We are a small firm that builds service robots to order for operators of airports, stations and offices.
They want a mobile robot with an arm that cleans their public restrooms at night without a cleaner present.

1. Volume: 60 a year, ordered one or a few at a time. Cover colours change with the customer.
2. Folded for travel, it is at most 1000 mm long, 500 mm wide and 1600 mm high. Without water it weighs at most 150 kg.
3. Cubicles are 900 mm wide inside. It must line itself up sideways with a fixture in there without turning round. In corridors it travels at 0.7 m/s or more.
4. Floors are wet tile falling 2% to a drain. It must keep its grip and steering on them, and cross door strips 10 mm high.
5. It sprays every surface from the floor to 1.2 m up and as far as 600 mm ahead of itself, takes water up from the floor, and dries fixtures. It goes from one task to the next unaided.
6. The arm ends in a face to ISO 9409-1-50-4-M6, for our test equipment, and carries 3.5 kg there at any reach.
7. It carries 20 L of clean water, room for 20 L of dirty water, and 2.5 L of detergent. Spray: at least 2.5 L/min at 7 bar. Air leaving the vacuum is filtered to H13.
8. It works 6 hours on a charge at an average of 400 W, and recharges within 3 hours from our station, which gives 40 A at up to 29.2 V.
9. It empties its dirty water by itself over a floor drain.
10. It stops for people and for a stop button. Loss of power must not drop the arm or what it holds. With a flat battery, one person can roll it away.
11. A leak must not reach the battery or power electrics.
12. Filter, collected debris and detergent are changed from one side with at most one key.

**Design reasoning**

**What the cubicle and the wet floor ask**

Three load cases size the machine: 3.5 kg at the end of a stretched arm, both tanks loaded on a narrow track, and a floor that twists towards its drain. Dry, I estimate 130 kg. With 22 L in each tank and 3 L of detergent that is about 177 kg.

**Where the arm stands**

On the roof, at 1140 mm, the shoulder axis would lie at 1407 mm. Hanging straight down, the tool face would still be about 635 mm above the floor, with the cabinet in its way. I put the arm on a bracket at the front instead, its base at 420 mm and its shoulder at 687 mm, near the middle of the working height. The farthest floor point in the brief is then about 980 mm from the shoulder. The lance tip reaches about 1 m and sprays from a distance.

Five axes could point a nozzle, but could not swing the elbow away from a cubicle wall. Seven can.

**Four roller wheels, one rocking axle**

Two driven wheels with castors must turn in order to move sideways. The folded elbow stands 517 mm ahead of the middle, so turning about the middle sweeps a circle of over 1030 mm, too large for a 900 mm cubicle. Four wheels of 204 mm, each with twelve rollers at 45°, move the robot sideways directly.

These wheels steer properly only if all four bear. The rear pair therefore sits in a cradle that rocks 1.33° each way on two 12 mm pins. At the wheels, 137 mm out, that gives 3.2 mm up or down. A 2% twist needs 2.7 mm.

Each gearmotor is rated at 15 N m, so four push with 4 × 15 / 0.102 = 588 N. Rolling, at 3% of the weight, and accelerating at 0.5 m/s² need about 177 × (0.3 + 0.5) = 142 N. Each wheel runs on two 6004 bearings 38 mm apart. The wheel's middle lies only 5 mm outside the outer one, which under weight alone carries 43/38 of the wheel load. The rollers' side thrust, 147 N at rated torque, adds 147 × 102 / 38 = 395 N to each bearing, which a 6004 bears easily: at the worst wheel load, 770 N, the outer one carries 770 × 43 / 38 + 395 = 1266 N, against a static rating of about 5 kN.

The rollers hang between the bent tabs of two plates. At the worst wheel load, about 770 N, plates 4 mm thick would reach an estimated 210 MPa, against a yield of 230 MPa. So they are 6 mm thick, with tabs 1 mm narrower to stay 2 mm off an even floor: 210 × (4/6)² × 24 / 23 = 97 MPa. Their hub screws are sunk flush to clear the axle housing. The plates need a load test first.

**Battery low, water above**

Between the axles the tub holds 304 × 164 × 216 mm, under 11 L, so the tanks cannot go there. The battery stands there and rises 110 mm above the deck. Six hours at 400 W is 2400 Wh. At 25.6 V, 100 Ah would give 2560 Wh and fall short once 6% of the capacity was lost; 110 Ah gives 2816 Wh, enough until 15% is lost. Lead-acid of that size would weigh about 77 kg; lithium iron phosphate weighs about 23.7 kg. At about 350 Wh per litre its cells take 8 L of the 14.8 L case.

The tanks stand one behind the other above the deck. Suction of 17 kPa on a flat 340 × 457 mm wall is 2.6 kN, so four beads run round each tank. Both are rotomoulded in HDPE from one mould, and only their openings differ.

**Joints that hold a stretched arm**

Fully stretched, the tool face is 0.77 m from the shoulder: 3.5 × 9.81 × 0.77 = 26 N m. The arm beyond the shoulder weighs about 9 kg, centred about 0.4 m out, which adds 35 N m.

| Joint | Needs, about | Rated / peak |
|---|---|---|
| J2 shoulder | 61 N m | 64 / 107 |
| J3, elbow out sideways | 36 N m | 38 / 70 |
| J4 elbow | 31 N m | 38 / 70 |
| J6 wrist | 6 N m | 14 / 36 |

J1 stands upright, so weight does not turn it. J5 sees little more than J6 and has J4's drive. J7 turns about the tool's own axis.

The shoulder motor gives 0.95 N m; through the reducer, 0.95 × 101 × 0.7 = 67 N m, which I limit to 64. Strain wave reducers fit inside bands 74 to 93 mm across and bring their own crossed roller bearings. A spring-applied brake of 0.8 N m on each rotor holds 0.8 × 101 = 81 N m without power.

Three module sizes serve seven joints. Housings and hubs are turned in 6061, so bearing seats and reducer pilots come from the lathe. The links are investment castings in A356, milled at the joints, because their struts bend and taper between two axes. The upper arm stands on a disc 17 mm thick, the forearm on one of 12 mm. Printed PA12 shells, 2.2 mm thick, keep water off and carry no load.

**One coupler, three tools**

A single head for spraying, suction and drying would drag every hose into the bowl. Three tools rest on the roof instead: a lance, a floor wand and a drying nozzle. A pneumatic tool changer would need compressed air, which the robot lacks. The coupler is a cone, 38 mm tapering to 32 mm, with a cross pin. J7 turns it 45° in the tool's stainless bush, a ramp draws it home, and a sprung bolt locks it. Without power the bolt stays out.

The coupler also holds the locating pin of the tool face. Fixed in the face, the pin would stand out 7 mm in the way of your test equipment. Its hole there is blind, to keep water out of the joint. J7's cable tube ends at the floor of the 6 mm recess, since 3 mm more would stand in the way too.

**Water and air**

The pump gives 4 L/min. The fan tip takes 3.2 L/min at 8 bar, and an unloader returns the rest to the tank. Dirty water passes a debris basket into the waste tank. The air goes on through a float shut-off and an H13 cassette to the 500 W vacuum motor. Its warm exhaust feeds the drying nozzle, which saves a second blower. A motor valve drains the waste tank to the floor by gravity.

**Keeping wet from live**

A 2 mm bulkhead, seal-welded to the deck, divides plumbing from battery and power electrics. A drip tray under the tanks drains on the wet side. A leak sensor stops the pump and closes the tank valve.

In the arm, two power leads, a bus lead and a camera lead run through 10 mm tubes in the joints. They lie loose, so they can twist with each joint. No slip rings are needed.

**Making sixty**

- Chassis: 4 mm S235, laser cut, folded and welded. The cradle's pin and bush seats are reamed in line after welding.
- Posts: one 6063 extrusion, sawn and drilled to five patterns.
- Sides: vacuum-formed ABS, with sloping flanks on every formed recess so that they leave the mould.
- Ducts, corners and curved covers: printed PA12, which needs no mould. The visible printed covers and the lower panels are painted to order; the upper panels keep the colour of their sheet.
- Bought: battery, gearmotors, rollers, reducers, motors, pump, valves, scanners and controllers.

**Assembly and service**

The rear axle is built on the bench with its drives, slid in through the tub walls and pinned. Posts, battery, deck units, tanks and shelf follow from above. The arm's modules are built and closed separately, then stacked from the foot upwards. Roof, tools and side covers come last.

One upper side panel is held by six quarter-turn studs and carries no lead. Behind it, the basket lid and filter have thumb screws, and the detergent can lifts out. The battery comes out downwards, which needs a lift.

**Check against the brief**

1. Sixty a year, colours to order: met by the processes above.
2. Size: met, about 872 × 446 × 1436 mm, over floor head, elbow and light rings. Mass: 130 kg estimated, to be weighed.
3. Sideways travel without turning: met, at 0.3 m/s. Lining up with a fixture: to be tested. Speed: met, 0.80 m/s.
4. Floor fall: met where level floor runs into the 2% slope, since the cradle follows 2.3%. Astride the drain, where two slopes meet, the twist can reach 2 + 2 = 4%: missed. The cradle must rock 2.3° each way for that. A wheel that then dips into a hollow would bring the tabs of its outer plate, as they turn past, about 4.5 mm below the level floor beside it, so rollers and tabs have to be worked out anew first. At 1.33° it is already about 1.8 mm, so the tabs can scrape beside a hollow: to be tested. Door strips: the skirt clears the floor by 17 mm; climbing and wet grip are to be tested.
5. Spray reach: the links are long enough; the slack of the spray line is to be tested. Floor pick-up, drying and unaided tool changes: to be tested.
6. Tool face: met, once the coupler, with its pin, and the camera plate are unscrewed from it. 3.5 kg at any reach: to be tested, since J2 and J3 have almost no rated torque to spare.
7. Water: met, 22 L in each tank at the level switches. Detergent: met, 3 L. Spray: the tip is rated 3.2 L/min at 8 bar; the pressure left there after valves and line is to be tested. H13: not shown yet for the air drawn through the tank. The cassette is of that class, but its slot is 0.3 mm higher than the cassette and its thumb screw presses only its front plate home; the seal at its rubber edges has to be worked out, then leak-tested. The motor's separate cooling air is room air and is not filtered.
8. Running time: met, 2816 / 400 = 7.0 h from full to empty when new, and 6 h until the battery has lost 15% of its capacity. Charging: 110 Ah / 40 A = 2.75 h plus the final taper, to be tested.
9. Self-emptying: the motor valve and the fall to the floor are there; stopping over the drain and emptying fully are to be tested.
10. Stop button, brakes and tool lock: met. The button opens two contactors in series, each joint's brake holds 81 N m where at most 61 N m is needed, and a spring keeps the tool's bolt out. Stopping for people: to be tested where the scanners see them, and missed around the arm, because the scanners see one plane about 227 mm up and the arm works above it. The safety controller must also read the joints' speeds and loads, for which it has no inputs yet, and limit the arm's speed and contact force, to values still to be worked out; cleaning will take longer. Rolling away: a handle lifts all four wheel brakes without power; the push is to be tested.
11. Leak protection: to be tested with water.
12. Service from one side: met, with one 2.5 mm key.

One weak spot remains: a firm stand is missed. The 274 mm track keeps the wheels inside covers 420 mm wide. With the mass centre about 0.5 m up, the robot leans 1.3° onto the cradle's stop from about 0.15 g sideways and tips at roughly 0.25 g, so it runs sideways at only 0.3 m/s and brakes gently. Track, tub and covers must grow 50 mm wider, to 496 mm overall, for about 0.28 g; posts, trays, scanners and panels have to be laid out anew for that. Empty and with the arm out sideways, it then still tips at a push of (130 × 9.81 × 0.14 − 61) / 1.14 = 103 N at the roof, and the 150 kg limit leaves room for too little ballast. Feet must swing out on both sides before the arm reaches sideways, and fold by hand when the battery is flat. Their reach, hinges and drive are still to be worked out; a person's push is then to be tested.

The wider track, the side feet, the arm's limits, the cradle's larger rock and the filter's seal are not in the model below. All five hold up its release, and so does the load test of the wheel plates.

design.py (build123d, millimetres) builds the pieces and their assembly, and ends with product, the parts list, where each made piece names the folder of its shop programs. Its other words: bodies: what moves as one, the first standing still; joins: how the copies of a body hold; joints: a tree, each at 0 in the pose drawn; stops: copies that meet at the end of a range; couples: gears, screws, belts and cables; rolls: how it runs on the floor; cables: drawn only; order: each copy with the way it comes from, and how far; show: about six seconds of the product at work; along: threaded on before the wire is fixed; yearly: how many are made in a year; spec: the ratings, loads, sizes and flows of such a product; drives: what moves each axis; tools: tool points with their payload. Part 1 of 6:

FILE: design.py
"""Restroom cleaning robot: a cabinet with tanks and a wet vacuum on four roller wheels, and a seven-axis arm that takes its tools from the roof."""

import functools
import math
from bisect import bisect
from itertools import accumulate
from types import SimpleNamespace as Sizes

from build123d import *


# ---------------------------------------------------------------- body: the front is -x
HALF_L, HALF_W, CORNER_R, PANEL = 332, 210, 32, 3
SEAM_X, SEAM_Y = HALF_L - CORNER_R, HALF_W - CORNER_R  # where the flat panels meet the corners
CABINET_X = -260
CABINET_SEAM_X = CABINET_X + CORNER_R
INNER_X, INNER_Y = HALF_L - PANEL, HALF_W - PANEL
GAP, BUTT = 0.3, 0.02  # between covers; each side of a seam that is sealed
SKIRT_Z, EAVES_Z, ROOF_Z, BELT_Z = 62, 1120, 1140, 800
TRIM_W, TRIM_LOW, TRIM_HIGH, TRIM_KNEE_X, TRIM_SLOPE, TRIM_R = 8, 439, 662, -147, 30, 70
TRIM_CREST_X = TRIM_KNEE_X + (TRIM_HIGH - TRIM_LOW) / math.tan(math.radians(TRIM_SLOPE))
WAIST_Z = TRIM_LOW + TRIM_W / 2
SLOT_Z, SLOT_H, SLOT_X, SLOT_Y = 222.5, 27, 226, 122  # the scanners' slots
SCANNER_AT, SCANNER_D = (289, 167), 62
DISH_D, DISH_FLOOR_D, DISH_DEPTH, SKIRT_R = 148, 84, 24, 85
SCOOP = [(-85, 326), (244, 326), (244, 387), (25, 387)]
SCOOP_FLOOR, SCOOP_DEPTH = [(10, 350), (224, 350), (224, 363), (33, 363)], 18
ARCH, ARCH_FLOOR = [(-210, 0), (210, 0), (42, 102), (-42, 102)], [(-170, 0), (170, 0), (42, 70), (-42, 70)]
STRIP_AT, STRIP_L, STRIP_W = (134, 356.5), 174, 8
RING_AT, BOSS_D, BOSS_TOP_D, BOSS_H, RING_R, RING_W, RING_ARC = (36, BELT_Z), 186, 144, 12, 55, 20, (-24, 139)
CROSS_FIRST, CROSS_PITCH, CROSS_COLUMNS, CROSS_ROWS, CROSS_TOP = (-189, 945), 22.1, 19, 5, 1075
CROSS_L, CROSS_W, CROSS_OPEN, VENT_D = 21, 3, range(4, 9), 6
GROOVE_W, GROOVE_DEPTH = 2, 1.5
FRONT_SEAM_Z, HATCH_Y, HATCH_Z = 263, 102, (156, 286)
BRACKET_R, BRACKET_NOSE_Z, BRACKET_ROOT_Z, COLLAR_D, DECK_COVER_Z = 72, 388, 312, 104, 478
PORT_Y, PORT_Z, LINE_PORT, FILL_PORT = 99, 320, (-140, 377), (142, 291)
WINDOW_Y, WINDOW_Z, WINDOW_L, WINDOW_W = -142, 325, 58, 12
SOUNDER_AT, PANEL_HOLE = (-143, 892), 22.3
RAIL_D, RAIL_AT, RAIL_KNEE_Z, RAIL_BEND, RAIL_R, RAIL_LEG, RAIL_SPLAY = 18, (-315, 189), 576, 60, 40, 42, 11
# cover screws: (x, z) on the sides, (y, z) in front and at the rear
LOWER_SCREWS = [(-293, 250.5), (293, 250.5), (-293, 427.5), (-96, 427.5), (123, 427.5), (293, 427.5)]
UPPER_SCREWS = [(-222, 457), (-222, 767), (-222, 1105), (295, 767), (295, 1105)]
SLOPE_SCREW = (295, 457)
APRON_SCREWS, BREAST_SCREWS, BRACKET_SCREW = [(95, 136), (164, 250.5)], [(164, 279), (164, 427.5)], (87, 394)
FRONT_SCREWS = [(172, 767), (172, 1105)]
REAR_LOW_SCREWS, REAR_HIGH_SCREWS = [(95, 136), (164, 250.5), (171, 427.5), (171, 640)], [(173, 767), (173, 1105)]

# ---------------------------------------------------------------- frame
STEEL, TUB_Y, TUB_X, TUB_Z = 4, 86, 325, 46  # chassis plate; the tub's outside
DECK_Z = 262  # underside of the chassis deck
DECK_TOP = DECK_Z + STEEL
POST_BACK, POST_WALL, POST_THICK, POST_PORT, POST_BOLT = 20, 3, 5, 11, 10  # measured from the centre of a corner
TRAY_X, TRAY_Z, SHELF_Z, TRAY_T, TRAY_H, TRAY_R = (CABINET_SEAM_X + POST_BACK, SEAM_X - POST_BACK), 410, 880, 4, 32, 4
LEDGE_Z, LEDGE_T, ROOF_T, RIM_W = 435, 8, 4, 22
CHEEK_Y, CHEEK_T, ARM_PLATE_T = 36, 12, 15
CHEEK_FOOT_X, CHEEK_TOP_X = (-312, -278, -244), (-440, -345, -255)
BATTERY, BATTERY_Z = (300, 150, 330), TUB_Z
BULKHEAD_X, BULKHEAD_Y, BULKHEAD_KNEE, BULKHEAD_T, BULKHEAD_TOP = (-206, 194), (-80, 14), 36, 2, 407  # the wet face of the wall on the deck
PARTITION_X, PARTITION_Y, PARTITION_H = (8, 271), -12, 190  # the dry face of the wall on the shelf
PAD, PAD_SQUEEZED = (110, 30, 12), 8.5  # foam over the battery and the tanks

# ---------------------------------------------------------------- wheels
WHEEL_X, WHEEL_Y, WHEEL_R, ROLLERS, ROLLER_ORBIT, ROLLER_L, SPINDLE_L = 212, 137, 102, 12, 87, 72, 74
PLATE_T, PLATE_Z, PLATE_BORE, PLATE_PCD, TAB_R, TAB_BEND_R = 6, 35.5, 70, 84, 8, 6
TAB_ROOT, STEM_W, NOTCH_R = 72, 14, 5  # a tab widens to here at its bend; its stem at the rim; the notch beside it
AXLE_D, MOTOR_PCD, GEARMOTOR_D, GEARMOTOR_L = 20, 76, 92, 78
CRADLE_X, CRADLE_Z, BEARER_X, BEARER_TOP = 51.5, (52, 150), 53.2, 170  # the rocking rear axle, measured from the wheels
PIVOT_D, PIVOT_BUSH_D, PIVOT_FLANGE_D, PIVOT_FLANGE_T, PIVOT_PCD = 12, 14, 36, 2, 26

# ---------------------------------------------------------------- arm
ARM_X, MOUNT_Z = -420, 420
SHOULDER_H, UPPER_ARM, ELBOW_OUT, ELBOW_BACK, FOREARM, WRIST_UP, WRIST_OUT = 267, 293, 52.5, 77.5, 342.5, 76, 97
J2_Z = MOUNT_Z + SHOULDER_H
J4_X, J4_Z = ARM_X - ELBOW_OUT, J2_Z + UPPER_ARM
J6_X, J6_Z = J4_X + ELBOW_BACK, J4_Z + FOREARM
J7_Z = J6_Z + WRIST_UP
J1_FACE, J2_FACE, J3_FACE, J4_FACE, J5_FACE, J6_FACE, J7_FACE = 582, 81, 881, 78, 1153, -56, 90  # each output face, along its axis
FOOT_D, FOOT_T, FOOT_PCD = 126, 10, 110
# the three sizes of joint; port: angle and height of the grease plug in the band
LARGE = Sizes(name="Shoulder", size=20, band=93, reducer=90, ring=20, height=29, spline=70, pitch=51, fixed_pcd=84, bolts=12, out_pcd=62, out_bolts=16, stack=25, mount_pcd=72, mount=5, frame_r=42, grams=800, port=(75, 24), rated=64, peak=107)
MEDIUM = Sizes(name="Elbow", size=17, band=83, reducer=80, ring=19, height=27, spline=60, pitch=43, fixed_pcd=74, bolts=6, out_pcd=54, out_bolts=8, stack=14, mount_pcd=66.5, mount=4, frame_r=38, grams=560, port=(225, 22), rated=38, peak=70)
SMALL = Sizes(name="Wrist", size=14, band=74, reducer=70, ring=16, height=24, spline=50, pitch=36, fixed_pcd=64, bolts=6, out_pcd=44, out_bolts=8, stack=8, mount_pcd=64.5, mount=3, frame_r=35, grams=400, port=(80, -2.5), rated=14, peak=36)
FLOOR, HUB_T, BARREL_D, STATOR_D, STATOR_Z, WINDINGS, RATIO = 10, 10, 58, 50, -12, 9, 100
REAR_T, REAR_PCD, BRAKE_L, BRAKE_PCD, SPACER_L, BOARD_D, BOARD_T, TUBE_D, TUBE_BORE = 5, 54, 10, 43, 12, 57, 1.6, 12, 10
ENCODER_D, ENCODER_T, ENCODER_GAP, SENSOR_R, GUIDE_D, GUIDE_L = 30, 2, 1.4, 11.24, 14, 3  # a magnet ring, its height over the board, its sensor's place; the cable tube's bush
PILOT_H, MOTOR_BUSH_D, TERMINAL_X, TERMINAL_H, BUS_PLUG = 8, 7, 22.5, 4, (10.8, 19.6)  # the reducer's seat; the motor lead's bush; terminals and plugs on the board
SEAT_R, SEAT_FLAT, BUSH_D, BUSH_L = 7.985, 7.5, 5, 8  # the rotor shaft's ends and their flat; the bush round a lead
CAP_D, CAP_T, CAP_PCD, CLIP_D, CLIP_GROOVE = 40, 1.5, 33, 16.4, 1.1  # the front bearing's cap; the groove of its snap ring
FLOOR_SEAL, HUB_SEAL, SEAL_W, JOURNAL_L = (17, 23), (15, 21), 3, 4  # shaft seals on both sides of the reducer; how far the shaft runs into the hub
RING_BORE, RING_HUB_D, RING_HUB_L, BRAKE_GAP = 16, 24, 6, 0.4  # the magnet rings' bore, and the carrier of the output's; the released disc's room
FLANGE_PCD, FLANGE_RECESS, DOWEL_D, SPIGOT_D, SPIGOT_H = 50, 31.5, 6, 24, 4  # ISO 9409-1-50-4-M6
DOWEL_TIGHT, DOWEL_FREE = DOWEL_D - 0.03, DOWEL_D + 0.03
WEB, STRUT, FRAME_R, SHELL = 8, 14, 4, 2.2  # link frames: plate, half width of the strut, inside corners; shell wall
ROOT = {2: 17, 4: 12, 6: 12}  # the discs that carry upper arm, forearm and hand are this thick
SWEEP, ELBOW_RIB_Y = {2: 12, 4: 30}, 12  # radii by which the necks of shoulder and elbow run into their collars; the edge of the elbow's rib
COLLAR = {1: WEB, 2: 22, 3: 27, 4: 27, 5: 27, 6: 22, 7: 22}  # depth of the ring that holds each joint, under its screws
FLANGE_FACE, COUPLER_BASE, COUPLER_T, CONE_D, CONE_TIP_D, CONE_L, CATCH_AT, CATCH_R, CAMERA_PLATE_T, CAMERA_DROP = 63, 67, 8, 38, 32, 66, 48, 26, 3, 50
BOLT_AT, BOLT_TURN, BOLT_R, BOLT_STROKE, SOLENOID_D, SOLENOID_R = 32, 45, 22.5, 5.5, 13, (-9, 16)  # the coupler's locking bolt
SOCKET_BACK, HEAD_SUNK, MODULE = 20, 3.5, (24, 9)  # a socket stops this far short of the coupler's base, which keeps the camera clear
SLEEVE_D, SLEEVE_PLAY, CATCH_SLOT, RAMP_H, CUSHION = 42, 0.03, (2.4, 11.8), 1.4, (20, 2.5)  # the bush in a socket, the sides of its slot, its ramp and its O-ring

# Shell rows: a point on the inner seam, a point on the outer seam, half widths to -x and +x, place of the widest line, fullness inside and outside.
SHOULDER_ROWS = [  # from the output face of J1
    ((0, 46.5, 0), (0, -46.5, 0), 46.5, 46.5, 0.5, 2, 2),
    ((0, 46.5, 10), (0, -47, 16), 46.5, 46.5, 0.5, 2, 2),
    ((0, 44, 24), (0, -52, 45), 46, 46, 0.5, 2, 2),
    ((0, 40, 37), (0, -62, 80), 46, 46, 0.5, 2.1, 2.1),
    ((0, 36.5, 46), (0, -66, 114), 47, 47, 0.5, 2.1, 2.2),
    ((0, 35, 51), (0, -52, 143), 48.5, 48.5, 0.5, 2.1, 2.2),
    ((0, 35, 53.5), (0, -22, 155), 49.5, 49.5, 0.5, 2, 2.1),
    ((0, 35.5, 55), (0, 8, 155), 49.5, 49.5, 0.5, 2, 2),
    ((0, 37, 55.5), (0, 37, 154.5), 49.5, 49.5, 0.5, 2, 2)]
UPPER_ARM_ROWS = [  # from the axis of J2
    ((0, 81.2, 0), (0, 122, 0), 47, 47, 0.3, 6, 2.6),
    ((0, 81.2, 25), (0, 122, 28), 46.5, 46.5, 0.3, 6, 2.6),
    ((0, 81.2, 49), (0, 122, 60), 45, 45, 0.35, 5, 2.6),
    ((0, 78, 63), (0, 119, 88), 44, 44, 0.4, 3.5, 2.6),
    ((0, 69, 69), (0, 108, 115), 43, 43, 0.45, 3, 2.6),
    ((0, 54, 71), (0, 89, 135), 42.5, 42.5, 0.5, 2.8, 2.6),
    ((0, 33, 70), (0, 69, 143), 42, 42, 0.5, 2.7, 2.5),
    ((0, 5, 68), (0, 55, 145), 42, 42, 0.5, 2.6, 2.4),
    ((0, -24, 74), (0, 48, 145.5), 41.5, 41.5, 0.5, 2.4, 2.2),
    ((0, -39, 95), (0, 44, 146), 41.5, 41.5, 0.5, 2.1, 2.1),
    ((0, -41.5, 120), (0, 42.5, 146.3), 41.5, 41.5, 0.5, 2, 2),
    ((0, -41.5, 146.7), (0, 41.5, 146.7), 41.5, 41.5, 0.5, 2, 2)]
ELBOW_ROWS = [  # from the output face of J3
    ((0, 41.5, 0), (0, -41.5, 0), 41.5, 41.5, 0.5, 2, 2),
    ((0, 41.5, 14), (0, -42, 19), 41.5, 41.5, 0.5, 2, 2),
    ((-4, 37, 28), (-4, -50, 44), 36, 43, 0.5, 2.1, 2),
    ((-15, 30, 40), (-17, -62, 72), 37, 48, 0.5, 2.2, 2),
    ((-32, 27, 48), (-38, -68, 102), 46, 53, 0.5, 2.3, 2.1),
    ((-45, 27.5, 52.5), (-50, -52, 131), 47, 53, 0.5, 2.4, 2.2),
    ((-51, 30, 54), (-52, -22, 142), 46, 51, 0.47, 2.3, 2.1),
    ((-52.5, 33, 54.5), (-52.5, 10, 143.5), 44.5, 47.5, 0.48, 2.1, 2),
    ((-52.5, 36, 54.5), (-52.5, 36, 143.5), 44.5, 44.5, 0.5, 2, 2)]
FOREARM_ROWS = [  # from the axis of J4
    ((0, 78.3, 0), (0, 114, 0), 44, 44, 0.3, 6, 2.6),
    ((2, 78.3, 16), (4, 114, 18), 43, 47, 0.3, 6, 2.6),
    ((12, 78.3, 32), (16, 114, 38), 44, 50, 0.3, 6, 2.6),
    ((30, 78, 46), (32, 112, 60), 45, 48, 0.35, 4.5, 2.6),
    ((46, 70, 50), (48, 104, 84), 45, 44, 0.45, 3, 2.6),
    ((60, 56, 51), (62, 88, 105), 44, 42, 0.5, 2.7, 2.5),
    ((71, 34, 49), (72, 69, 118), 43, 42, 0.5, 2.6, 2.5),
    ((77, 5, 47), (76, 55, 123), 42, 41.5, 0.5, 2.5, 2.4),
    ((77.5, -24, 53), (77.5, 48, 124.5), 41.5, 41.5, 0.5, 2.3, 2.2),
    ((77.5, -39, 74), (77.5, 44, 125), 41.5, 41.5, 0.5, 2.1, 2.1),
    ((77.5, -41.5, 99), (77.5, 42.5, 125.3), 41.5, 41.5, 0.5, 2, 2),
    ((77.5, -41.5, 125.7), (77.5, 41.5, 125.7), 41.5, 41.5, 0.5, 2, 2)]
WRIST_ROWS = [  # from the output face of J5
    ((0, 41.5, 0), (0, -41.5, 0), 41.5, 41.5, 0.5, 2, 2),
    ((0, 41.5, 22), (0, -42, 14), 41.5, 41.5, 0.5, 2, 2),
    ((0, 29, 36), (0, -49, 26), 40.5, 40.5, 0.5, 2, 2),
    ((0, 4, 46), (0, -61, 41), 39, 39, 0.5, 2.1, 2.1),
    ((0, -22, 58), (0, -73, 57), 37, 37, 0.5, 2.4, 2.3),
    ((0, -42, 78), (0, -83, 78), 35.5, 35.5, 0.45, 2.8, 2.6),
    ((0, -53, 104), (0, -89, 104), 35, 35, 0.4, 3.5, 3),
    ((0, -56.2, 130), (0, -90, 130), 35.5, 35.5, 0.35, 6, 3),
    ((0, -56.2, 169.5), (0, -90, 169.5), 36.5, 36.5, 0.3, 6, 3)]
HAND_R, HAND_BACK, HAND_FRONT, HAND_SIDE = 37.5, -31, 38, 55  # the two barrels of the last housing, from the axis of J6
HAND_NECK = [(2, -32, 32, -9, 44), (28, -33, 48, -16, 47), (40, -31, 50, -20, 42), (54, -29, 42, -20, 35), (72, -25, 32, -10, 24)]  # z, then x and y from and to
# shell screws (x, y, z), through each link's frame
SHELL_SCREWS = {"Shoulder": [(0, 17, 24), (0, 17, 52)], "Upper arm": [(0, 96, 56), (0, 72, 112)], "Elbow": [(0, 12, 24), (0, -10, 21)],
                "Forearm": [(36, 91, 49), (74, 49, 102)], "Wrist": [(0, -20, 24), (0, -69, 118)]}
SEAT = 12  # half the distance between the seats of a shell's bosses

# ---------------------------------------------------------------- water and air
TANK_Z = TRAY_Z + TRAY_T
TANK, TANK_R, TANK_WALL, TANK_X = (228, 340, SHELF_Z - PAD_SQUEEZED - TANK_Z), 30, 5, (-84, 156)
BEADS, BEAD_PITCH, BEAD_W, BEAD_FLOOR, BEAD_DEPTH = 4, 88, 54, 26, 16
VACUUM_AT, VACUUM_D, INLET_AT, FILLER_AT, CAN_AT, CAN = (-84, 62), 145, (-116, -PORT_Y), (92, -55), (196, -113), (140, 130, 180)
LEVEL_AT, OUTLET_AT = [(-18, -22), (92, -110)], [(-30, -96), (218, -112)]  # waste tank, fresh tank; every fitting stands on the flat of its tank's floor
OVERFLOW_AT, OVERFLOW_H, OVERFLOW_WAY, TRAY_DRAIN_AT, SPOUT_Z = (220, -22), 390, (296, -3), (-80, -176), 70
BASKET_AT, BASKET_D, BASKET_H, BASKET_RIM, LID_D, LID_T = (-96, -78), 110, 125, 3, 124, 4
FILTER_BOX, FILTER_Z, CASSETTE, CASSETTE_Z, CASSETTE_SCREW_Z = 116, (4, 71), (110, 24), 32, 62  # heights over the shelf
HOOD_R, HOOD_Z, PLENUM_X, PLENUM_Y, MOUTH_Z, DUCT_WALL = 58, (147.5, 210), (-118, 6), 146, (30, 172), 2.5  # the cooling duct; heights over the shelf
GASKET_W, GASKET_T, GASKET_SQUEEZED = 6, 4, 2.8
RISER_X, DUCT_Z, PIPE_D, PIPE_BORE, SOCKET_D = -232.5, 938, 40, 36, 47
HOSE_D, HOSE_ROOT, HOSE_BORE, HOSE_PITCH = 39, 34.5, 31.4, 9.5

# ---------------------------------------------------------------- tools on the roof
DOCK_X, DOCK_L, DOCK_WALL, DOCK_PLAY, SOCKET_W, SOCKET_L, SOCKET_Z = -246, 56, 8, 0.6, 46, 72, 1169
LANCE_Y, GRIP_Y, DRYER_Y, DRYER_HOSE_Y = -126, -62, 95, 157
LANCE_Z, LANCE_END, WAND_Z, WAND_D, WAND_WALL, WAND_X, HEAD_W, HEAD_AT, HEAD_TILT = 1185, -38, 1174, 32, 1.5, (-235, 215), 300, (325, 1180), 30
REST_X, STOP_AT = (-65, 140), (175, 125)
SUCTION_PATH = [(-379, -103, 470), (-378, -106, 600), (-367, -86, 780), (-346, -44, 930), (-331, -8, 1060), (-322, 0, 1132)]
BLOWER_PATH = [(-385, 122, 470), (-382, 146, 580), (-378, 155, 700), (-370, 156, 900), (-362, 157, 1050), (-355, 157, 1120), (-320, 157, 1163)]
SPRAY_PATH = [(-380, -141, 470), (-355, -160, 737), (-352, -190, 1002), (-336, -203, 1105), (-300, -206, 1167), (-246, -206, 1182)]  # all three keep out of the hand's way into the sockets
SWIVEL_TURN = 50
NOTCH, NOTCH_PITCH, NOTCHES, SKID_H = (5, 6), 12, 23, 6.5  # in the floor head's leading blade; the skids at its ends
KEEPER_X, KEEPER_D, KEEPER_HOLE = 191, 3.5, 6.3  # the screw that keeps the floor head on the wand, and its room in the tube

# ================================================================ modelling helpers
X, Y, Z = Vector(1, 0, 0), Vector(0, 1, 0), Vector(0, 0, 1)
CUT, COMMON, SIDES = Mode.SUBTRACT, Mode.INTERSECT, (-1, 1)
PITCH = {2: 0.4, 3: 0.5, 4: 0.7, 5: 0.8, 6: 1.0, 8: 1.25}
CORE = {2: 1.6, 3: 2.5, 4: 3.3, 5: 4.2, 6: 5.0, 8: 6.8}
CLEAR = {2: 2.2, 3: 3.4, 4: 4.5, 5: 5.5, 6: 6.6, 8: 9.0}
SUNK = 2.24  # an ISO 10642 head, in diameters
PIECES, BUILDERS, FEATURES, building = {}, {}, {}, []


def piece(name, **entry):
    """Enters a piece in the parts list; its holes and turned profile are kept in FEATURES for the shop."""
    def enter(function):
        @functools.cache
        def make():
            building.append(FEATURES.setdefault(name, Sizes(holes=[], profile=None)))
            shape = function()
            tapped = [h for h in building.pop().holes if h.kind in ("tap", "blind tap")]
            if tapped and "bought" in entry:
                entry["threads"] = entry.get("threads", []) + [{"male": False, "d": h.d, "pitch": PITCH[h.d], "from": tuple(h.at), "to": tuple(h.at + h.along * h.depth)} for h in tapped]
            return shape
        make.piece, PIECES[name], BUILDERS[name] = name, entry, make
        return make
    return enter


def made(name, material, finish, **words):
    return piece(name, folder=name.lower().replace(" ", "_"), material=material, finish=finish, **words)


def bought(name, what, finish, grams, material="mild steel S235", **words):
    return piece(name, bought=what, finish=finish, grams=grams, material=material, **words)


def polar(r, degrees):
    return r * math.cos(math.radians(degrees)), r * math.sin(math.radians(degrees))


def circle_of(pcd, count, phase=0, z=0):
    return [(*polar(pcd / 2, phase + 360 * k / count), z) for k in range(count)]


def both(spots):
    """Spots (y, z) on both sides of the middle."""
    return [(s * y, z) for y, z in spots for s in SIDES]


def bevelled(corners):
    """Corners (u, v), (u, v, radius) or (u, v, -chamfer), with the chamfers cut."""
    out = []
    for k, c in enumerate(corners):
        if len(c) > 2 and c[2] < 0:
            here = Vector(c[:2])
            out += [tuple(here - (Vector(n[:2]) - here).normalized() * c[2])[:2] for n in (corners[k - 1], corners[(k + 1) % len(corners)])]
        else:
            out.append(tuple(c))
    return out


def outline(corners):
    corners = bevelled(corners)
    if sum(a[0] * b[1] - a[1] * b[0] for a, b in zip(corners, corners[1:] + corners[:1])) < 0:
        corners = corners[::-1]
    turns = []  # each corner as a point, or as the start, middle and end of its arc
    for before, c, after in zip(corners[-1:] + corners, corners, corners[1:] + corners[:1]):
        here = Vector(c[:2])
        a, b = (Vector(before[:2]) - here).normalized(), (Vector(after[:2]) - here).normalized()
        half, r = math.radians(a.get_angle(b)) / 2, sum(c[2:])
        turns.append([here + a * r / math.tan(half), here + (a + b).normalized() * r * (1 / math.sin(half) - 1), here + b * r / math.tan(half)] if r else [here])
    with BuildSketch() as sketch:
        with BuildLine():
            for turn, after in zip(turns, turns[1:] + turns[:1]):
                if len(turn) == 3:
                    ThreePointArc(*turn)
                if (after[0] - turn[-1]).length > 1e-6:
                    Line(turn[-1], after[0])
        make_face()
    return sketch.sketch


def rectangle(u, v, radius=0):
    return outline([(u[0], v[0], radius), (u[1], v[0], radius), (u[1], v[1], radius), (u[0], v[1], radius)])


def slots(lines, width):
    """Slots with round ends, each from one point to another."""
    with BuildSketch() as sketch:
        for a, b in lines:
            with Locations((Vector(a) + Vector(b)) / 2):
                SlotCenterToCenter(math.dist(a, b), width, rotation=math.degrees(math.atan2(b[1] - a[1], b[0] - a[0])))
    return sketch.sketch


def discs(d, spots):
    with BuildSketch() as sketch:
        with Locations(*[s[:2] for s in spots]):
            Circle(d / 2)
    return sketch.sketch


def laid(sketch, axis, at):
    """A sketch square to an axis: drawn in (y, z) for x, in (x, z) for y, in (x, y) for z."""
    plane, way = {"x": (Plane.YZ, X), "y": (Plane.XZ, Y), "z": (Plane.XY, Z)}[axis]
    return Pos(way * at) * (plane * sketch)


def prism(sketch, axis, start, end, mode=Mode.ADD):
    extrude(laid(sketch, axis, min(start, end)), abs(end - start), dir={"x": X, "y": Y, "z": Z}[axis], mode=mode)


def block(x, y, z, mode=Mode.ADD):
    with Locations((sum(x) / 2, sum(y) / 2, sum(z) / 2)):
        Box(abs(x[1] - x[0]), abs(y[1] - y[0]), abs(z[1] - z[0]), mode=mode)


def rods(d, spots, along, length, mode=Mode.ADD):
    with Locations(*[Plane(s, z_dir=along) for s in spots]):
        Cylinder(d / 2, length, align=(Align.CENTER, Align.CENTER, Align.MIN), mode=mode)


def spun(profile, place=Location(), mode=Mode.ADD):
    """A profile (radius, height), revolved about the z of place."""
    if building and building[-1].profile is None and mode == Mode.ADD:
        building[-1].profile = bevelled(profile)
    revolve(place * (Plane.XZ * outline(profile)), Axis.Z.located(place), mode=mode)


def ring(bore, outside, z0, z1, edge=0):
    return [(bore / 2, z0, -edge * bool(bore)), (outside / 2, z0, -edge), (outside / 2, z1, -edge), (bore / 2, z1, -edge * bool(bore))]


def facing(at, way, x_dir=None):
    return Plane(at, x_dir=x_dir, z_dir=way).location


def holes(d, spots, along, depth, kind="drill"):
    """kind: "drill", "ream" and "tap" go through; "flat" is a counterbore; a "sunk" hole has a countersink; a "blind" hole ends in the drill's point; under a "blind tap" the core hole runs on four pitches."""
    building[-1].holes += [Sizes(d=d, at=Vector(s), along=Vector(along), depth=depth, kind=kind) for s in spots]
    rods(d, spots, along, depth, CUT)
    if kind == "blind tap":
        rods(CORE[d], spots, along, depth + 4 * PITCH[d], CUT)
    if kind == "blind":
        for s in spots:
            spun([(0, depth), (d / 2, depth), (0, depth + 0.3 * d)], facing(s, along), CUT)
    if kind == "sunk":
        for s in spots:
            spun([(0, 0), (countersink(d) / 2, 0), (0, countersink(d) / 2)], facing(s, along), CUT)


def countersink(hole):
    return SUNK * int(hole)


def turned(profile):
    with BuildPart() as part:
        spun(profile)
    return part.part


def mirrored(shape, plane=Plane.XZ):
    with BuildPart() as part:
        add(mirror(shape, plane, mode=Mode.PRIVATE))
    return part.part


# ================================================================ standard parts
CAP = {2: (3.8, 2, 1.5), 3: (5.5, 3, 2.5), 4: (7, 4, 3), 5: (8.5, 5, 4), 6: (10, 6, 5), 8: (13, 8, 6)}  # head across, high, key
BUTTON = {3: (5.7, 1.65, 2), 4: (7.6, 2.2, 2.5), 5: (9.5, 2.75, 3), 6: (10.5, 3.3, 4), 8: (14, 4.4, 5)}
PAN = {2.9: (5.5, 2.4, 2), 3.5: (6.6, 2.9, 2.5), 4.2: (8, 3.5, 3)}


@functools.cache
def screw(standard, d, length):
    """ISO4762 cap screw (class 10.9, zinc flake), ISO7380 button screw or TAPPING pan head screw (both A2). Every screw in metal goes in with medium threadlocker."""
    head, high, key = {"ISO4762": CAP, "ISO7380": BUTTON, "TAPPING": PAN}[standard][d]
    size = f"{'' if standard == 'TAPPING' else 'M'}{d}x{length}"
    kind = {"ISO4762": "Cap screw", "ISO7380": "Button screw", "TAPPING": "Tapping screw"}[standard]

    @piece(f"{kind} {size}", bought=f"{standard} {size}", finish="zinc steel" if standard == "ISO4762" else "stainless steel")
    def make_screw():
        crown = [(head / 2, high)] if standard == "ISO4762" else [(head / 2, 0.25 * high), (0.33 * head, high)]
        with BuildPart() as part:
            spun([(0, -length), (d / 2, -length), (d / 2, 0), (head / 2, 0), *crown, (0, high)])
            prism(outline([polar(key / math.sqrt(3), 60 * k) for k in range(6)]), "z", 0.45 * high, high, CUT)
        return part.part
    return make_screw


@functools.cache
def bearing(number):
    """The inner and the outer ring of a ball bearing."""
    bore, race, outside, width = {6803: (17, 19.9, 26, 5), 6004: (20, 27, 42, 12)}[number]
    way = lambda r: [(r, 0.25 * width), (r + 0.6, 0.5 * width), (r, 0.75 * width)]  # the balls
    return (piece(f"Bearing {number} inner", bought=f"BEARING {number}")(lambda: turned([(bore / 2, 0), (race / 2, 0), *way(race / 2), (race / 2, width), (bore / 2, width)])),
            piece(f"Bearing {number} outer", bought=f"BEARING {number}")(lambda: turned([(outside / 2, 0), (race / 2 + 0.05, 0), *way(race / 2 + 0.05), (race / 2 + 0.05, width), (outside / 2, width)])))


def set_screw(length):
    with BuildPart() as part:
        spun([(0, -length), (1.5, -length, -0.35), (1.5, 0), (0, 0)])
        prism(outline([polar(1.5 / math.sqrt(3), 60 * k) for k in range(6)]), "z", -1.2, 0, CUT)
    return part.part


@piece("Grease plug", bought="ISO4026 M3x3", finish="stainless steel")
def make_grease_plug():
    return set_screw(3)


@piece("Set screw", bought="ISO4026 M3x6", finish="stainless steel")
def make_set_screw():
    return set_screw(6)


def sunk_screw(d, length, key):
    with BuildPart() as part:
        spun([(0, -length), (d / 2, -length), (d / 2, (1 - SUNK) * d / 2), (SUNK * d / 2, 0), (0, 0)])
        prism(outline([polar(key / math.sqrt(3), 60 * k) for k in range(6)]), "z", -0.4 * d, 0, CUT)
    return part.part


@piece("Countersunk screw", bought="ISO10642 M2x6", finish="zinc steel")
def make_countersunk_screw():
    return sunk_screw(2, 6, 1.3)


@piece("Plate screw", bought="ISO10642 M5x16", finish="stainless steel")
def make_plate_screw():
    return sunk_screw(5, 16, 3)


@piece("Dowel", bought="ISO2338 6x12")
def make_dowel():
    return turned(ring(0, DOWEL_D, 0, 12, 0.6))


# ================================================================ arm: shells
def even(rows, count):
    """Rows at even steps, on faired curves that never overshoot the given ones."""
    steps = [(math.dist(a[:3], b[:3]) + math.dist(a[3:6], b[3:6])) / 2 for a, b in zip(rows, rows[1:])]
    rates = [[(v - u) / h for u, v in zip(a, b)] for a, b, h in zip(rows, rows[1:], steps)]
    slopes = [rates[0], *([2 * p * q / (p + q) if p * q > 0 else 0 for p, q in zip(a, b)] for a, b in zip(rates, rates[1:])), rates[-1]]
    out = []
    for i in range(count):
        s, k = i * sum(steps) / (count - 1), 0
        while k < len(steps) - 1 and s > steps[k]:
            s, k = s - steps[k], k + 1
        t, h = s / steps[k], steps[k]
        out.append([(1 + 2 * t) * (1 - t) ** 2 * a + t * (1 - t) ** 2 * h * p + t * t * (3 - 2 * t) * b + t * t * (t - 1) * h * q for a, b, p, q in zip(rows[k], rows[k + 1], slopes[k], slopes[k + 1])])
    for _ in range(2):
        out[1:-1] = [[(a + 2 * b + c) / 4 for a, b, c in zip(*three)] for three in zip(out, out[1:], out[2:])]
    return out


def half_section(row, side, count=16):
    """Points at even steps from the inner seam round one side to the outer seam."""
    a, b, width, (widest, inside, outside) = Vector(row[:3]), Vector(row[3:6]), row[6 + (side > 0)], row[8:]
    middle, fine = a + (b - a) * widest, []
    for k in range(241):
        c, s = polar(1, k * 0.75)
        seam, power = (a, 2 / inside) if c > 0 else (b, 2 / outside)
        fine.append(middle + (seam - middle) * abs(c) ** power + X * (side * width * round(abs(s), 9) ** power))
    run = [0, *accumulate((q - p).length for p, q in zip(fine, fine[1:]))]
    spots = [(bisect(run, s := run[-1] * k / count) - 1, s) for k in range(1, count)]
    return [a + X * side * BUTT, *(fine[i] + (fine[i + 1] - fine[i]) * ((s - run[i]) / (run[i + 1] - run[i])) for i, s in spots), b + X * side * BUTT]


def skin_arcs(rows, side, depth):
    """One side's section curves, depth under the skin."""
    rows = even([(*r[0], *r[1], *r[2:]) for r in rows], 30)
    grid, other, arcs = [half_section(r, side) for r in rows], [half_section(r, -side) for r in rows], []
    for i, points in enumerate(grid):
        loop, sunk = [other[i][1], *points, other[i][-2]], []
        square = X.cross(points[-1] - points[0]).normalized()
        for j, p in enumerate(points):
            across = X * side * (1 if j == 0 else -1) if j in (0, len(points) - 1) else loop[j + 2] - loop[j]
            along = square if i in (0, len(grid) - 1) else grid[i + 1][j] - grid[i - 1][j]
            slope = max(abs(across.cross(square).normalized().dot(across.cross(along).normalized())), 0.7)
            sunk.append(p - across.cross(square).normalized() * (depth * side / slope))
        step = (sunk[1] - sunk[0]).length
        arcs.append(Edge.make_spline(sunk, [X * side * step, X * -side * step], parameters=list(range(len(sunk))), scale=False))
    return arcs


def skin(rows, side, outer, inner=None, lobe=None):
    """What lies between two depths under one side's skin; without inner, all that lies deeper. lobe: the row (0 or -1) on a joint's axis, round which the end is turned."""
    arcs = skin_arcs(rows, side, outer)
    if inner:
        wires = [Wire([a, Edge.make_line(a @ 1, b @ 1), b, Edge.make_line(b @ 0, a @ 0)]) for a, b in zip(arcs, skin_arcs(rows, side, inner))]
    else:
        wires = [Wire([a, Edge.make_line(a @ 1, a @ 0)]) for a in arcs]
    solid = Solid.make_loft(wires)
    if lobe is not None:
        solid = solid.fuse(Solid.revolve(Face(wires[lobe]), 90, Axis(Vector(rows[lobe][0]) + X * side * BUTT, Y * side * (1 if lobe == 0 else -1))))
    return solid


def link_shell(link, rows, side, lobe=None, mouth=0):
    """Half a link's shell, with two bosses that bear on the frame. The screws go in from the back (+x), so the front stays smooth."""
    seats = [Vector(s) + X * side * SEAT for s in SHELL_SCREWS[link]]
    with BuildPart() as bosses:
        rods(9, seats, X * side, 70)
        add(skin(rows, side, SHELL / 2), mode=COMMON)
    with BuildPart() as part:
        add(skin(rows, side, 0, SHELL, lobe))
        if mouth:  # the frame's disc passes through the lobe's inner face
            x, y, z = rows[lobe][0]
            prism(slots([((x, z), (x - side * 30, z))], 2 * mouth + 0.6), "y", y - math.copysign(1, y), y + math.copysign(WEB + 1, y), CUT)
        add(bosses.part)
        if side > 0:
            rods(3.3, seats, X, 70, CUT)
            rods(6.2, [s + X * 4 for s in seats], X, 70, CUT)
        else:
            rods(2.3, seats, -X, 12, CUT)
    return part.part


WHITE = "#e4e6ea paint"


@made("Shoulder front shell", "PA12", WHITE)
def make_shoulder_front_shell():
    return link_shell("Shoulder", SHOULDER_ROWS, -1)


@made("Shoulder back shell", "PA12", WHITE)
def make_shoulder_back_shell():
    return link_shell("Shoulder", SHOULDER_ROWS, 1)


@made("Upper arm front shell", "PA12", WHITE)
def make_upper_arm_front_shell():
    return link_shell("Upper arm", UPPER_ARM_ROWS, -1, 0, LARGE.frame_r - 2)


@made("Upper arm back shell", "PA12", WHITE)
def make_upper_arm_back_shell():
    return link_shell("Upper arm", UPPER_ARM_ROWS, 1, 0, LARGE.frame_r - 2)


@made("Elbow front shell", "PA12", WHITE)
def make_elbow_front_shell():
    return link_shell("Elbow", ELBOW_ROWS, -1)


@made("Elbow back shell", "PA12", WHITE)
def make_elbow_back_shell():
    return link_shell("Elbow", ELBOW_ROWS, 1)


@made("Forearm front shell", "PA12", WHITE)
def make_forearm_front_shell():
    return link_shell("Forearm", FOREARM_ROWS, -1, 0, MEDIUM.frame_r - 2)


@made("Forearm back shell", "PA12", WHITE)
def make_forearm_back_shell():
    return link_shell("Forearm", FOREARM_ROWS, 1, 0, MEDIUM.frame_r - 2)


@made("Wrist front shell", "PA12", WHITE)
def make_wrist_front_shell():
    return link_shell("Wrist", WRIST_ROWS, -1, -1, SMALL.frame_r - 3)


@made("Wrist back shell", "PA12", WHITE)
def make_wrist_back_shell():
    return link_shell("Wrist", WRIST_ROWS, 1, -1, SMALL.frame_r - 3)


def reach_of(size):
    """From the back of a joint's floor, where it is bolted, to its output face."""
    return FLOOR + size.height + HUB_T


HAND_RING_Y, HAND_RING_X = J6_FACE + reach_of(SMALL), J7_FACE - reach_of(SMALL)
HAND_SEAT = HAND_RING_Y + COLLAR[6]  # the frame's far face
HAND_TIES, HAND_SCREW = [(-21, 94), (-22, 60)], (14, 33)  # (x, z) of the hand shell's screws


@functools.cache
def hand_body(depth):
    """The barrels of J6 and J7 and the neck between them, depth under the skin."""
    r = HAND_R - depth
    with BuildPart() as part:
        spun([(0, HAND_RING_Y + GAP - depth), (r, HAND_RING_Y + GAP - depth), (r, HAND_SIDE - depth, 29 - depth), (0, HAND_SIDE - depth)], facing((0, 0, 0), Y, -Z))
        spun([(0, HAND_BACK + depth), (r, HAND_BACK + depth, 12 - depth), (r, HAND_FRONT - GAP + depth), (0, HAND_FRONT - GAP + depth)], facing((0, 0, WRIST_UP), X, Z))
        loft([laid(rectangle((x0 + depth, x1 - depth), (y0 + depth, y1 - depth), 14 - depth), "z", z) for z, x0, x1, y0, y1 in HAND_NECK])
    return part.part


def hand_shell(side):
    with BuildPart() as bosses:
        rods(9, [(x, 0, z) for x, z in HAND_TIES], Y * side, 60)
        if side > 0:
            rods(8, [(HAND_SCREW[0], HAND_SEAT, HAND_SCREW[1])], Y, 50)
        add(hand_body(SHELL / 2), mode=COMMON)
    with BuildPart() as part:
        add(hand_body(0))
        add(hand_body(SHELL), mode=CUT)
        rods(2 * HAND_R + 1, [(HAND_FRONT - GAP, 0, WRIST_UP)], X, 20, CUT)
        sleeve = discs(2 * HAND_R + 0.3 - 0.1 * side, [(0, 0)])  # all of the barrel of J6 belongs to the far shell
        prism(rectangle((-60, 70), (-60, 130)) - sleeve if side > 0 else sleeve, "y", -70, 0, CUT)
        block((-60, 70), (-70, HAND_RING_Y + GAP) if side > 0 else (0, 70), (-60, 130), CUT)
        add(bosses.part)
        if side > 0:
            for (x, z), y in [*((t, 0) for t in HAND_TIES), (HAND_SCREW, HAND_SEAT)]:
                rods(3.3, [(x, y, z)], Y, 60, CUT)
                rods(6.2, [(x, y + 4, z)], Y, 60, CUT)
        else:
            rods(2.3, [(x, 0, z) for x, z in HAND_TIES], -Y, 11, CUT)
    return part.part


@made("Hand near shell", "PA12", WHITE)
def make_hand_near_shell():
    return hand_shell(-1)


@made("Hand far shell", "PA12", WHITE)
def make_hand_far_shell():
    return hand_shell(1)


RED = "#d8423a paint"


@made("Wrist ring", "PA12", RED)
def make_wrist_ring():
    with BuildPart() as part:
        spun([(SMALL.frame_r + 0.1, 0), (HAND_R + 0.2, 0, 0.8), (HAND_R + 0.2, WEB - 0.2, 0.8), (SMALL.frame_r + 0.1, WEB - 0.2)])
        block((20, 45), (-19, 19), (0, WEB), CUT)  # the frame's bridge passes here
    return part.part


# ================================================================ arm: link frames
ALU, BRIGHT, CLEAR_ALU, BLACK_ALU = "aluminium 6061-T6", "aluminium", "#c4c7cc anodised aluminium", "#1b1c1f anodised aluminium"
FLANGE_HOLES, DOWEL_AT = circle_of(FLANGE_PCD, 4, 45), (FLANGE_PCD / 2, 0)
AT_J1, AT_J2, AT_J3 = Pos(ARM_X, 0, J1_FACE), Pos(ARM_X, 0, J2_Z), Pos(ARM_X, 0, J3_FACE)
AT_J4, AT_J5, AT_J6 = Pos(J4_X, 0, J4_Z), Pos(J6_X, 0, J5_FACE), Pos(J6_X, 0, J6_Z)
# Each joint: its size, and its output face, with z pointing out of it and x toward the dowel.
JOINTS = {1: (LARGE, facing((ARM_X, 0, J1_FACE), Z, X)), 2: (LARGE, facing((ARM_X, J2_FACE, J2_Z), Y, -Z)),
          3: (MEDIUM, facing((ARM_X, 0, J3_FACE), Z, X)), 4: (MEDIUM, facing((J4_X, J4_FACE, J4_Z), Y, -Z)),
          5: (MEDIUM, facing((J6_X, 0, J5_FACE), Z, X)), 6: (SMALL, facing((J6_X, J6_FACE, J6_Z), -Y, Z * -1)),
          7: (SMALL, facing((J6_X + J7_FACE, 0, J7_Z), X, Z))}
CAST_ALU, BOSS = "aluminium A356", 3  # a boss passes through the shell


def spots_on(place, spots, z=0):
    return [(place * Pos(s[0], s[1], z)).position for s in spots]


def way_of(place):
    return place.z_axis.direction


def hub_pattern(origin, joint):
    """The holes by which a frame is bolted to a joint's output hub: pilot, dowel and four M6."""
    face = origin.inverse() * JOINTS[joint][1]
    out, thick = way_of(face), ROOT.get(joint, WEB)
    holes(CLEAR[6], spots_on(face, FLANGE_HOLES), out, thick)
    holes(SPIGOT_D, [face.position], out, SPIGOT_H + 1, "seat")
    holes(DOWEL_FREE, spots_on(face, [DOWEL_AT]), out, thick, "ream")
    holes(TUBE_BORE, [face.position], out, {1: 66, 3: 64, 5: 40}.get(joint, thick))


def ring_seat(joint):
    size, face = JOINTS[joint]
    return face * Pos(0, 0, -reach_of(size))


def ring_pattern(origin, joint):
    """The bore and holes that take a joint's housing."""
    size, seat = JOINTS[joint][0], origin.inverse() * ring_seat(joint)
    holes(BARREL_D + 0.1, [seat.position], -way_of(seat), COLLAR[joint] + FRAME_R, "seat")
    holes(CLEAR[size.mount], spots_on(seat, circle_of(size.mount_pcd, 4, 45)), -way_of(seat), COLLAR[joint])


def shell_seats(link):
    for side in SIDES:
        rods(10, [Vector(s) + X * side * SEAT for s in SHELL_SCREWS[link]], X * side, 26, CUT)


def machined(casting, origin, hubs=(), rings=(), link=None, more=()):
    """A link's frame: its investment casting, with the seats and holes for its joints and its shells."""
    # the smallest inside corners are drawn without the wax's fillet
    with BuildPart() as part:
        add(casting)
        for joint in hubs:
            hub_pattern(origin, joint)
        for joint in rings:
            ring_pattern(origin, joint)
        if link:
            holes(CLEAR[3], [Vector(s) + X * SEAT for s in SHELL_SCREWS[link]], -X, 2 * SEAT)
        for hole in more:
            holes(*hole)
    return part.part


def blended(corners, centre, radius, sweep=FRAME_R):
    """An outline that runs into a disc, with the corners between them rounded."""
    with BuildSketch() as sketch:
        add(outline(corners))
        with Locations(centre):
            add(Rot(0, 0, math.degrees(math.atan2(*[c - sum(p[k] for p in corners) / len(corners) for k, c in enumerate(centre)][::-1]))) * discs(2 * radius, [(0, 0)]))
        rim = [v for v in sketch.vertices() if abs(math.dist((v.X, v.Y), centre) - radius) < 1e-4 and any(e.geom_type == GeomType.LINE and e.distance_to(v) < 1e-4 for e in sketch.edges())]
        fillet(rim, sweep)
    return sketch.sketch


def round_off(radius, centre, z0, z1):
    """Cuts a frame's plate round, seen from above."""
    with BuildSketch() as waste:
        with Locations(centre):
            Rectangle(2 * radius + 4, 2 * radius + 4)
            Circle(radius, mode=CUT)
    prism(waste.sketch, "z", z0, z1, CUT)


def foot_of(r, left, right, corner=0.6):
    return [(left, WEB, corner), (-r - 1, WEB), (-r - 1, 0), (r + 1, 0), (r + 1, WEB), (right, WEB, corner)]


def shoulder_casting():
    """A foot on J1 and the collar of J2; the neck between them has a buttress at its back."""
    r, z, y = LARGE.frame_r, J2_Z - J1_FACE, J2_FACE - reach_of(LARGE)
    with BuildPart() as part:
        prism(outline([*foot_of(r, -24, 28, FRAME_R), (28, 54, FRAME_R), (y, 62), (y, z + r + 1), (y - COLLAR[2], z + r + 1), (y - COLLAR[2], 72, 8), (-12, 44, 15)]), "x", -r - 1, r + 1)
        prism(blended([*foot_of(r, -SEAT, SEAT), (SEAT, z), (-SEAT, z)], (0, z), r, SWEEP[2]), "y", -r - 1, r + 1, COMMON)
        round_off(r, (0, 0), 0, 20)
    return part.part


@made("Shoulder frame", CAST_ALU, BRIGHT)
def make_shoulder_frame():
    return machined(shoulder_casting(), AT_J1, [1], [2], "Shoulder")


def elbow_casting():
    """A foot on J3 and the collar of J4; the cranked neck between them has a rib over its knee, as wide as the shell leaves room for."""
    r, z, y, back = MEDIUM.frame_r, J4_Z - J3_FACE, J4_FACE - reach_of(MEDIUM), 19
    rear = y - COLLAR[4]
    with BuildPart() as crank:
        for knee, rise, edge in ((38, 36, r + 1), (46, 39, ELBOW_RIB_Y)):
            neck = [*foot_of(r, -SEAT, SEAT), (SEAT, knee, 12), (-36, knee + rise), (-ELBOW_OUT - 18, z - 29), (-SEAT, 36, 12)]
            prism(blended(neck, (-ELBOW_OUT, z), r, SWEEP[4]), "y", -r - 1, edge)
    with BuildPart() as part:
        prism(outline([*foot_of(r, -26, back, FRAME_R), (back, z + r + 1), (rear, z + r + 1), (rear, 70, 4), (-13, 54, 15), (-13, 34, 15)]), "x", -ELBOW_OUT - r - 1, r + 1)
        add(crank.part, mode=COMMON)
        rods(2 * r, [(-ELBOW_OUT, back, z)], Y, y - back)
        round_off(r, (0, 0), 0, 20)
    return part.part


@made("Elbow frame", CAST_ALU, BRIGHT)
def make_elbow_frame():
    return machined(elbow_casting(), AT_J3, [3], [4], "Elbow", [(8, [(*FLANGE_HOLES[1][:2], 125)], -Z, 92)])  # the last hole is for the driver


def crank_casting(origin, joint, link, across, strut, band, gusset=0):
    """A thick disc on a level joint, a strut that tapers from it and bends in over it, and a deep collar for the upright joint above, across from the first.
    gusset: how far from the collar's axis the web begins that spreads the strut's load to the collar's screws."""
    size, face = JOINTS[joint]
    y, r, ring_r, seat = face.position.Y, size.frame_r - 2, MEDIUM.frame_r, ring_seat(joint + 1).position.Z - origin.position.Z
    under, top, root = seat - COLLAR[joint + 1], seat - 6, ring_r + FRAME_R
    with BuildPart() as part:
        prism(outline([(y + BOSS, -r - 1), (y + ROOT[joint], -r - 1), (y + ROOT[joint], 26, 2 * FRAME_R), *strut[0], (root, top), (root, under), *strut[1]]), "x", -r - 1, across + r + 1)
        prism(blended([*band[0], (across + STRUT, top), (across - STRUT, top), *band[1]], (0, 0), r), "y", 0, y + 40, COMMON)
        prism(blended([(across + s * STRUT, v) for s, v in ((-1, 0), (1, 0), (1, root), (-1, root))], (across, 0), ring_r), "z", under, top)
        if gusset:
            prism(outline([(across + s * u, v) for s in SIDES for u, v in [(ring_r - 5, 17), (STRUT - 1, gusset)][::s]]), "z", under, top - 5)
        rods(2 * ring_r - 1, [(across, 0, top)], Z, seat - top)
        rods(2 * r, [(0, y, 0)], Y, BOSS)
        shell_seats(link)
    return part.part


def upper_arm_casting():
    strut = [(110, 44, 10), (110, 88, 20), (90, 120, 20), (60, 135, 20)], [(56, 108, 20), (J2_FACE + BOSS, 76, 25)]
    return crank_casting(AT_J2, 2, "Upper arm", 0, strut, ([(28, 10), (STRUT, 100, 40)], [(-STRUT, 100, 40), (-28, 10)]), 56)


@made("Upper arm frame", CAST_ALU, BRIGHT)
def make_upper_arm_frame():
    return machined(upper_arm_casting(), AT_J2, [2], [3], "Upper arm")


def forearm_casting():
    strut = [(102, 40, 10), (102, 64, 20), (80, 94, 20), (58, 111, 20)], [(56, 86, 20), (J4_FACE + BOSS, 58, 20)]
    return crank_casting(AT_J4, 4, "Forearm", ELBOW_BACK, strut, ([(14, -10), (ELBOW_BACK + STRUT, 90, 15)], [(ELBOW_BACK - STRUT, 95, 8), (-20, 19)]))

@made("Forearm frame", CAST_ALU, BRIGHT)
def make_forearm_frame():
    return machined(forearm_casting(), AT_J4, [4], [5], "Forearm")


def wrist_casting():
    r, z, head = MEDIUM.frame_r, J6_Z - J5_FACE, SMALL.frame_r - 3
    with BuildPart() as part:
        prism(outline([(-36, 0), *foot_of(r, 0, 22, FRAME_R)[3:], (10, 30, 15), (-34, 56, 30), (J6_FACE - BOSS, 96, 40), (J6_FACE - BOSS, z + head + 1), (J6_FACE - ROOT[6], z + head + 1),
                       (J6_FACE - ROOT[6], z - 32, FRAME_R), (-78, z - 46), (-78, 88, 50), (-58, 50, 40), (-36, 22, FRAME_R)]), "x", -r - 1, r + 1)
        prism(blended([*foot_of(r, -SEAT, SEAT), (SEAT, z), (-SEAT, z)], (0, z), head), "y", -80, r + 1, COMMON)
        round_off(r, (0, 0), 0, 14)
        rods(2 * head, [(0, J6_FACE, z)], -Y, BOSS)
    return part.part


@made("Wrist frame", CAST_ALU, BRIGHT)
def make_wrist_frame():
    return machined(wrist_casting(), AT_J5, [5, 6], [], "Wrist", more=[(14, [(SEAT, 0, 22)], -X, 2 * SEAT)])  # the cable leaves by the last hole


def hand_casting():
    """The collars of J6 and J7, and the neck that fills the shell between them."""
    r, y, x, knee = SMALL.frame_r, HAND_RING_Y, HAND_RING_X, SMALL.frame_r * math.sqrt(0.5)
    back = x - COLLAR[7]
    with BuildPart() as part:
        prism(blended([(y, -r - 1), (HAND_SEAT, -r - 1), (HAND_SEAT, WRIST_UP), (y, WRIST_UP)], (0, WRIST_UP), r), "x", -r - 1, x)
        prism(outline([(knee, knee), (38, 29, 6), (x, 44), (x, WRIST_UP + r + 1), (back, WRIST_UP + r + 1), (back, 45, 2), (-4, 45, 10), (-knee, knee), (0, 0)]) + discs(2 * r, [(0, 0)]), "y", -r - 1, r + 1, COMMON)
        for across in ((-r, y), (HAND_SEAT, r)):
            block((-r, back), across, (r, WRIST_UP), CUT)
    return part.part


@made("Hand frame", CAST_ALU, BRIGHT)
def make_hand_frame():
    return machined(hand_casting(), AT_J6, rings=[6, 7], more=[(3, [(HAND_SCREW[0], HAND_SEAT, HAND_SCREW[1])], -Y, 8, "blind tap")])


@made("Arm foot", ALU, WHITE)
def make_arm_foot():
    top, r = J1_FACE - reach_of(LARGE) - MOUNT_Z, LARGE.band / 2
    with BuildPart() as part:
        spun([(r - 4, 0, -0.5), (FOOT_D / 2, 0, -0.5), (FOOT_D / 2, FOOT_T, -0.5), (r, FOOT_T), (r, top, -0.3), (BARREL_D / 2 + 0.05, top, -0.5), (BARREL_D / 2 + 0.05, top - WEB), (r - 4, top - WEB)])
        holes(CLEAR[6], circle_of(FOOT_PCD, 6, 30), Z, FOOT_T)
        holes(CLEAR[LARGE.mount], circle_of(LARGE.mount_pcd, 4, 45, top), -Z, WEB)
    return part.part


# ================================================================ arm: joint modules, z = 0 under the reducer
def barrel_end(size):
    return STATOR_Z - size.stack - WINDINGS - 4


FRONT_BEARING_Z, CAP_HOLES = -9.5, circle_of(CAP_PCD, 3, 20)
REAR_BEARING_Z = -2  # from the barrel's end
BRAKE_Z, BRAKE_FLANGE = -REAR_T, 2
BOARD_Z = BRAKE_Z - BRAKE_FLANGE - SPACER_L  # the board's face toward the motor, from the barrel's end
REAR_HOLES, BRAKE_HOLES = circle_of(REAR_PCD, 3, 30), circle_of(BRAKE_PCD, 3, 90)
ROTOR_RING_Z, OUTPUT_RING_Z = BOARD_Z + ENCODER_GAP, BOARD_Z - BOARD_T - ENCODER_GAP  # their faces, one on each side of the board
MOTOR_LEAD, BRAKE_LEAD, GREASE_R = polar(20.5, 30), polar(21.5, 61), 15


def grease_port(size):
    angle, z = size.port
    return facing((*polar(size.band / 2, angle), z), (*polar(1, angle), 0))


def joint_housing(size):
    """The dark band that shows outside, the floor under the reducer with its H7 pilot, seal and fixed bearing, and the barrel round the motor."""
    port, in_floor = grease_port(size), size.port[1] < 0
    end, top, r, pilot = barrel_end(size), size.height + HUB_T - 1, size.reducer / 2 + 0.05, size.reducer / 2 + 0.01
    with BuildPart() as part:
        spun([(STATOR_D / 2, end, -0.5), (BARREL_D / 2, end, -0.5), (BARREL_D / 2, -FLOOR), (size.band / 2, -FLOOR, -0.3), (size.band / 2, top, -0.3), (r, top, -0.6), (r, PILOT_H + 1), (pilot, PILOT_H), (pilot, 0),
              (FLOOR_SEAL[1] / 2, 0, -0.3), (FLOOR_SEAL[1] / 2, -SEAL_W), (10.75, -SEAL_W), (10.75, FRONT_BEARING_Z + 5.3), (11.75, FRONT_BEARING_Z + 5.3), (11.75, FRONT_BEARING_Z + 5), (12.995, FRONT_BEARING_Z + 5), (12.995, FRONT_BEARING_Z, -0.3), (23, FRONT_BEARING_Z), (23, STATOR_Z), (STATOR_D / 2, STATOR_Z)])
        holes(3, circle_of(size.fixed_pcd, size.bolts, 0, -FLOOR), Z, FLOOR, "tap")
        holes(size.mount, circle_of(size.mount_pcd, 4, 45, -FLOOR), Z, FLOOR, "tap")
        holes(2, [(x, y, end) for x, y, _ in REAR_HOLES], Z, 6, "blind tap")
        holes(2, [(x, y, FRONT_BEARING_Z) for x, y, _ in CAP_HOLES], Z, 5.5, "blind tap")
        holes(3, [port.position], -way_of(port), *((4, "blind tap") if in_floor else (2, "tap")))
        if in_floor:  # the grease comes up inside the flexspline, outside the seal
            holes(2, [port.position], -way_of(port), size.band / 2 - GREASE_R + 1.5, "blind")
            holes(1.5, [(*polar(GREASE_R, size.port[0]), 0)], -Z, -size.port[1], "blind")
    return part.part


def spline_holes(size, z):
    """The screws between hub and circular spline; they straddle the dowel and the four M6."""
    return circle_of(size.out_pcd, size.out_bolts, 180 / size.out_bolts, z)


def output_hub(size, flange=False):
    """Sits on the circular spline; it closes the band with an O-ring, and the rotor shaft's end with a shaft seal. The last one is the tool flange, ISO 9409-1-50-4-M6."""
    r, top = size.reducer / 2 - 0.25, HUB_T + flange * (WRIST_OUT - J7_FACE)
    face = [(r, HUB_T - 0.5), (size.band / 2, HUB_T - 0.5), (size.band / 2, top - 1.5, -1), (FLANGE_FACE / 2, top - 1.5), (FLANGE_FACE / 2, top, -0.3), (FLANGE_RECESS / 2, top, -0.5), (FLANGE_RECESS / 2, top - 6), (TUBE_D / 2 + 0.025, top - 6, -0.5)] if flange else \
        [(r, top, -0.3), (SPIGOT_D / 2 - 0.01, top), (SPIGOT_D / 2 - 0.01, top + SPIGOT_H, -0.5), (TUBE_D / 2 + 0.025, top + SPIGOT_H, -0.5)]
    pocket = [(TUBE_D / 2 + 0.025, JOURNAL_L + 0.8, -0.5), (HUB_SEAL[0] / 2 + 1, JOURNAL_L + 0.8), (HUB_SEAL[0] / 2 + 1, SEAL_W), (HUB_SEAL[1] / 2, SEAL_W), (HUB_SEAL[1] / 2, 0, -0.3)]
    with BuildPart() as part:
        spun([(size.spline / 2 + 0.01, -2, -0.3), (r, -2, -0.5), (r, 2), (r - 1.4, 2), (r - 1.4, 4.5), (r, 4.5), *face, *pocket, (size.spline / 2 + 0.01, 0)])
        holes(6, spline_holes(size, top), -Z, top - 6.5, "flat")
        holes(CLEAR[3], spline_holes(size, 6.5), -Z, 6.5)
        holes(6, [(x, y, top) for x, y, _ in FLANGE_HOLES], -Z, top + 2, "tap")
        if flange:  # blind, to keep water out; the pin stands in the coupler
            holes(DOWEL_FREE, [(*DOWEL_AT, top)], -Z, 8, "blind")
        else:
            holes(DOWEL_TIGHT, [(*DOWEL_AT, top)], -Z, top + 2, "ream")
    return part.part
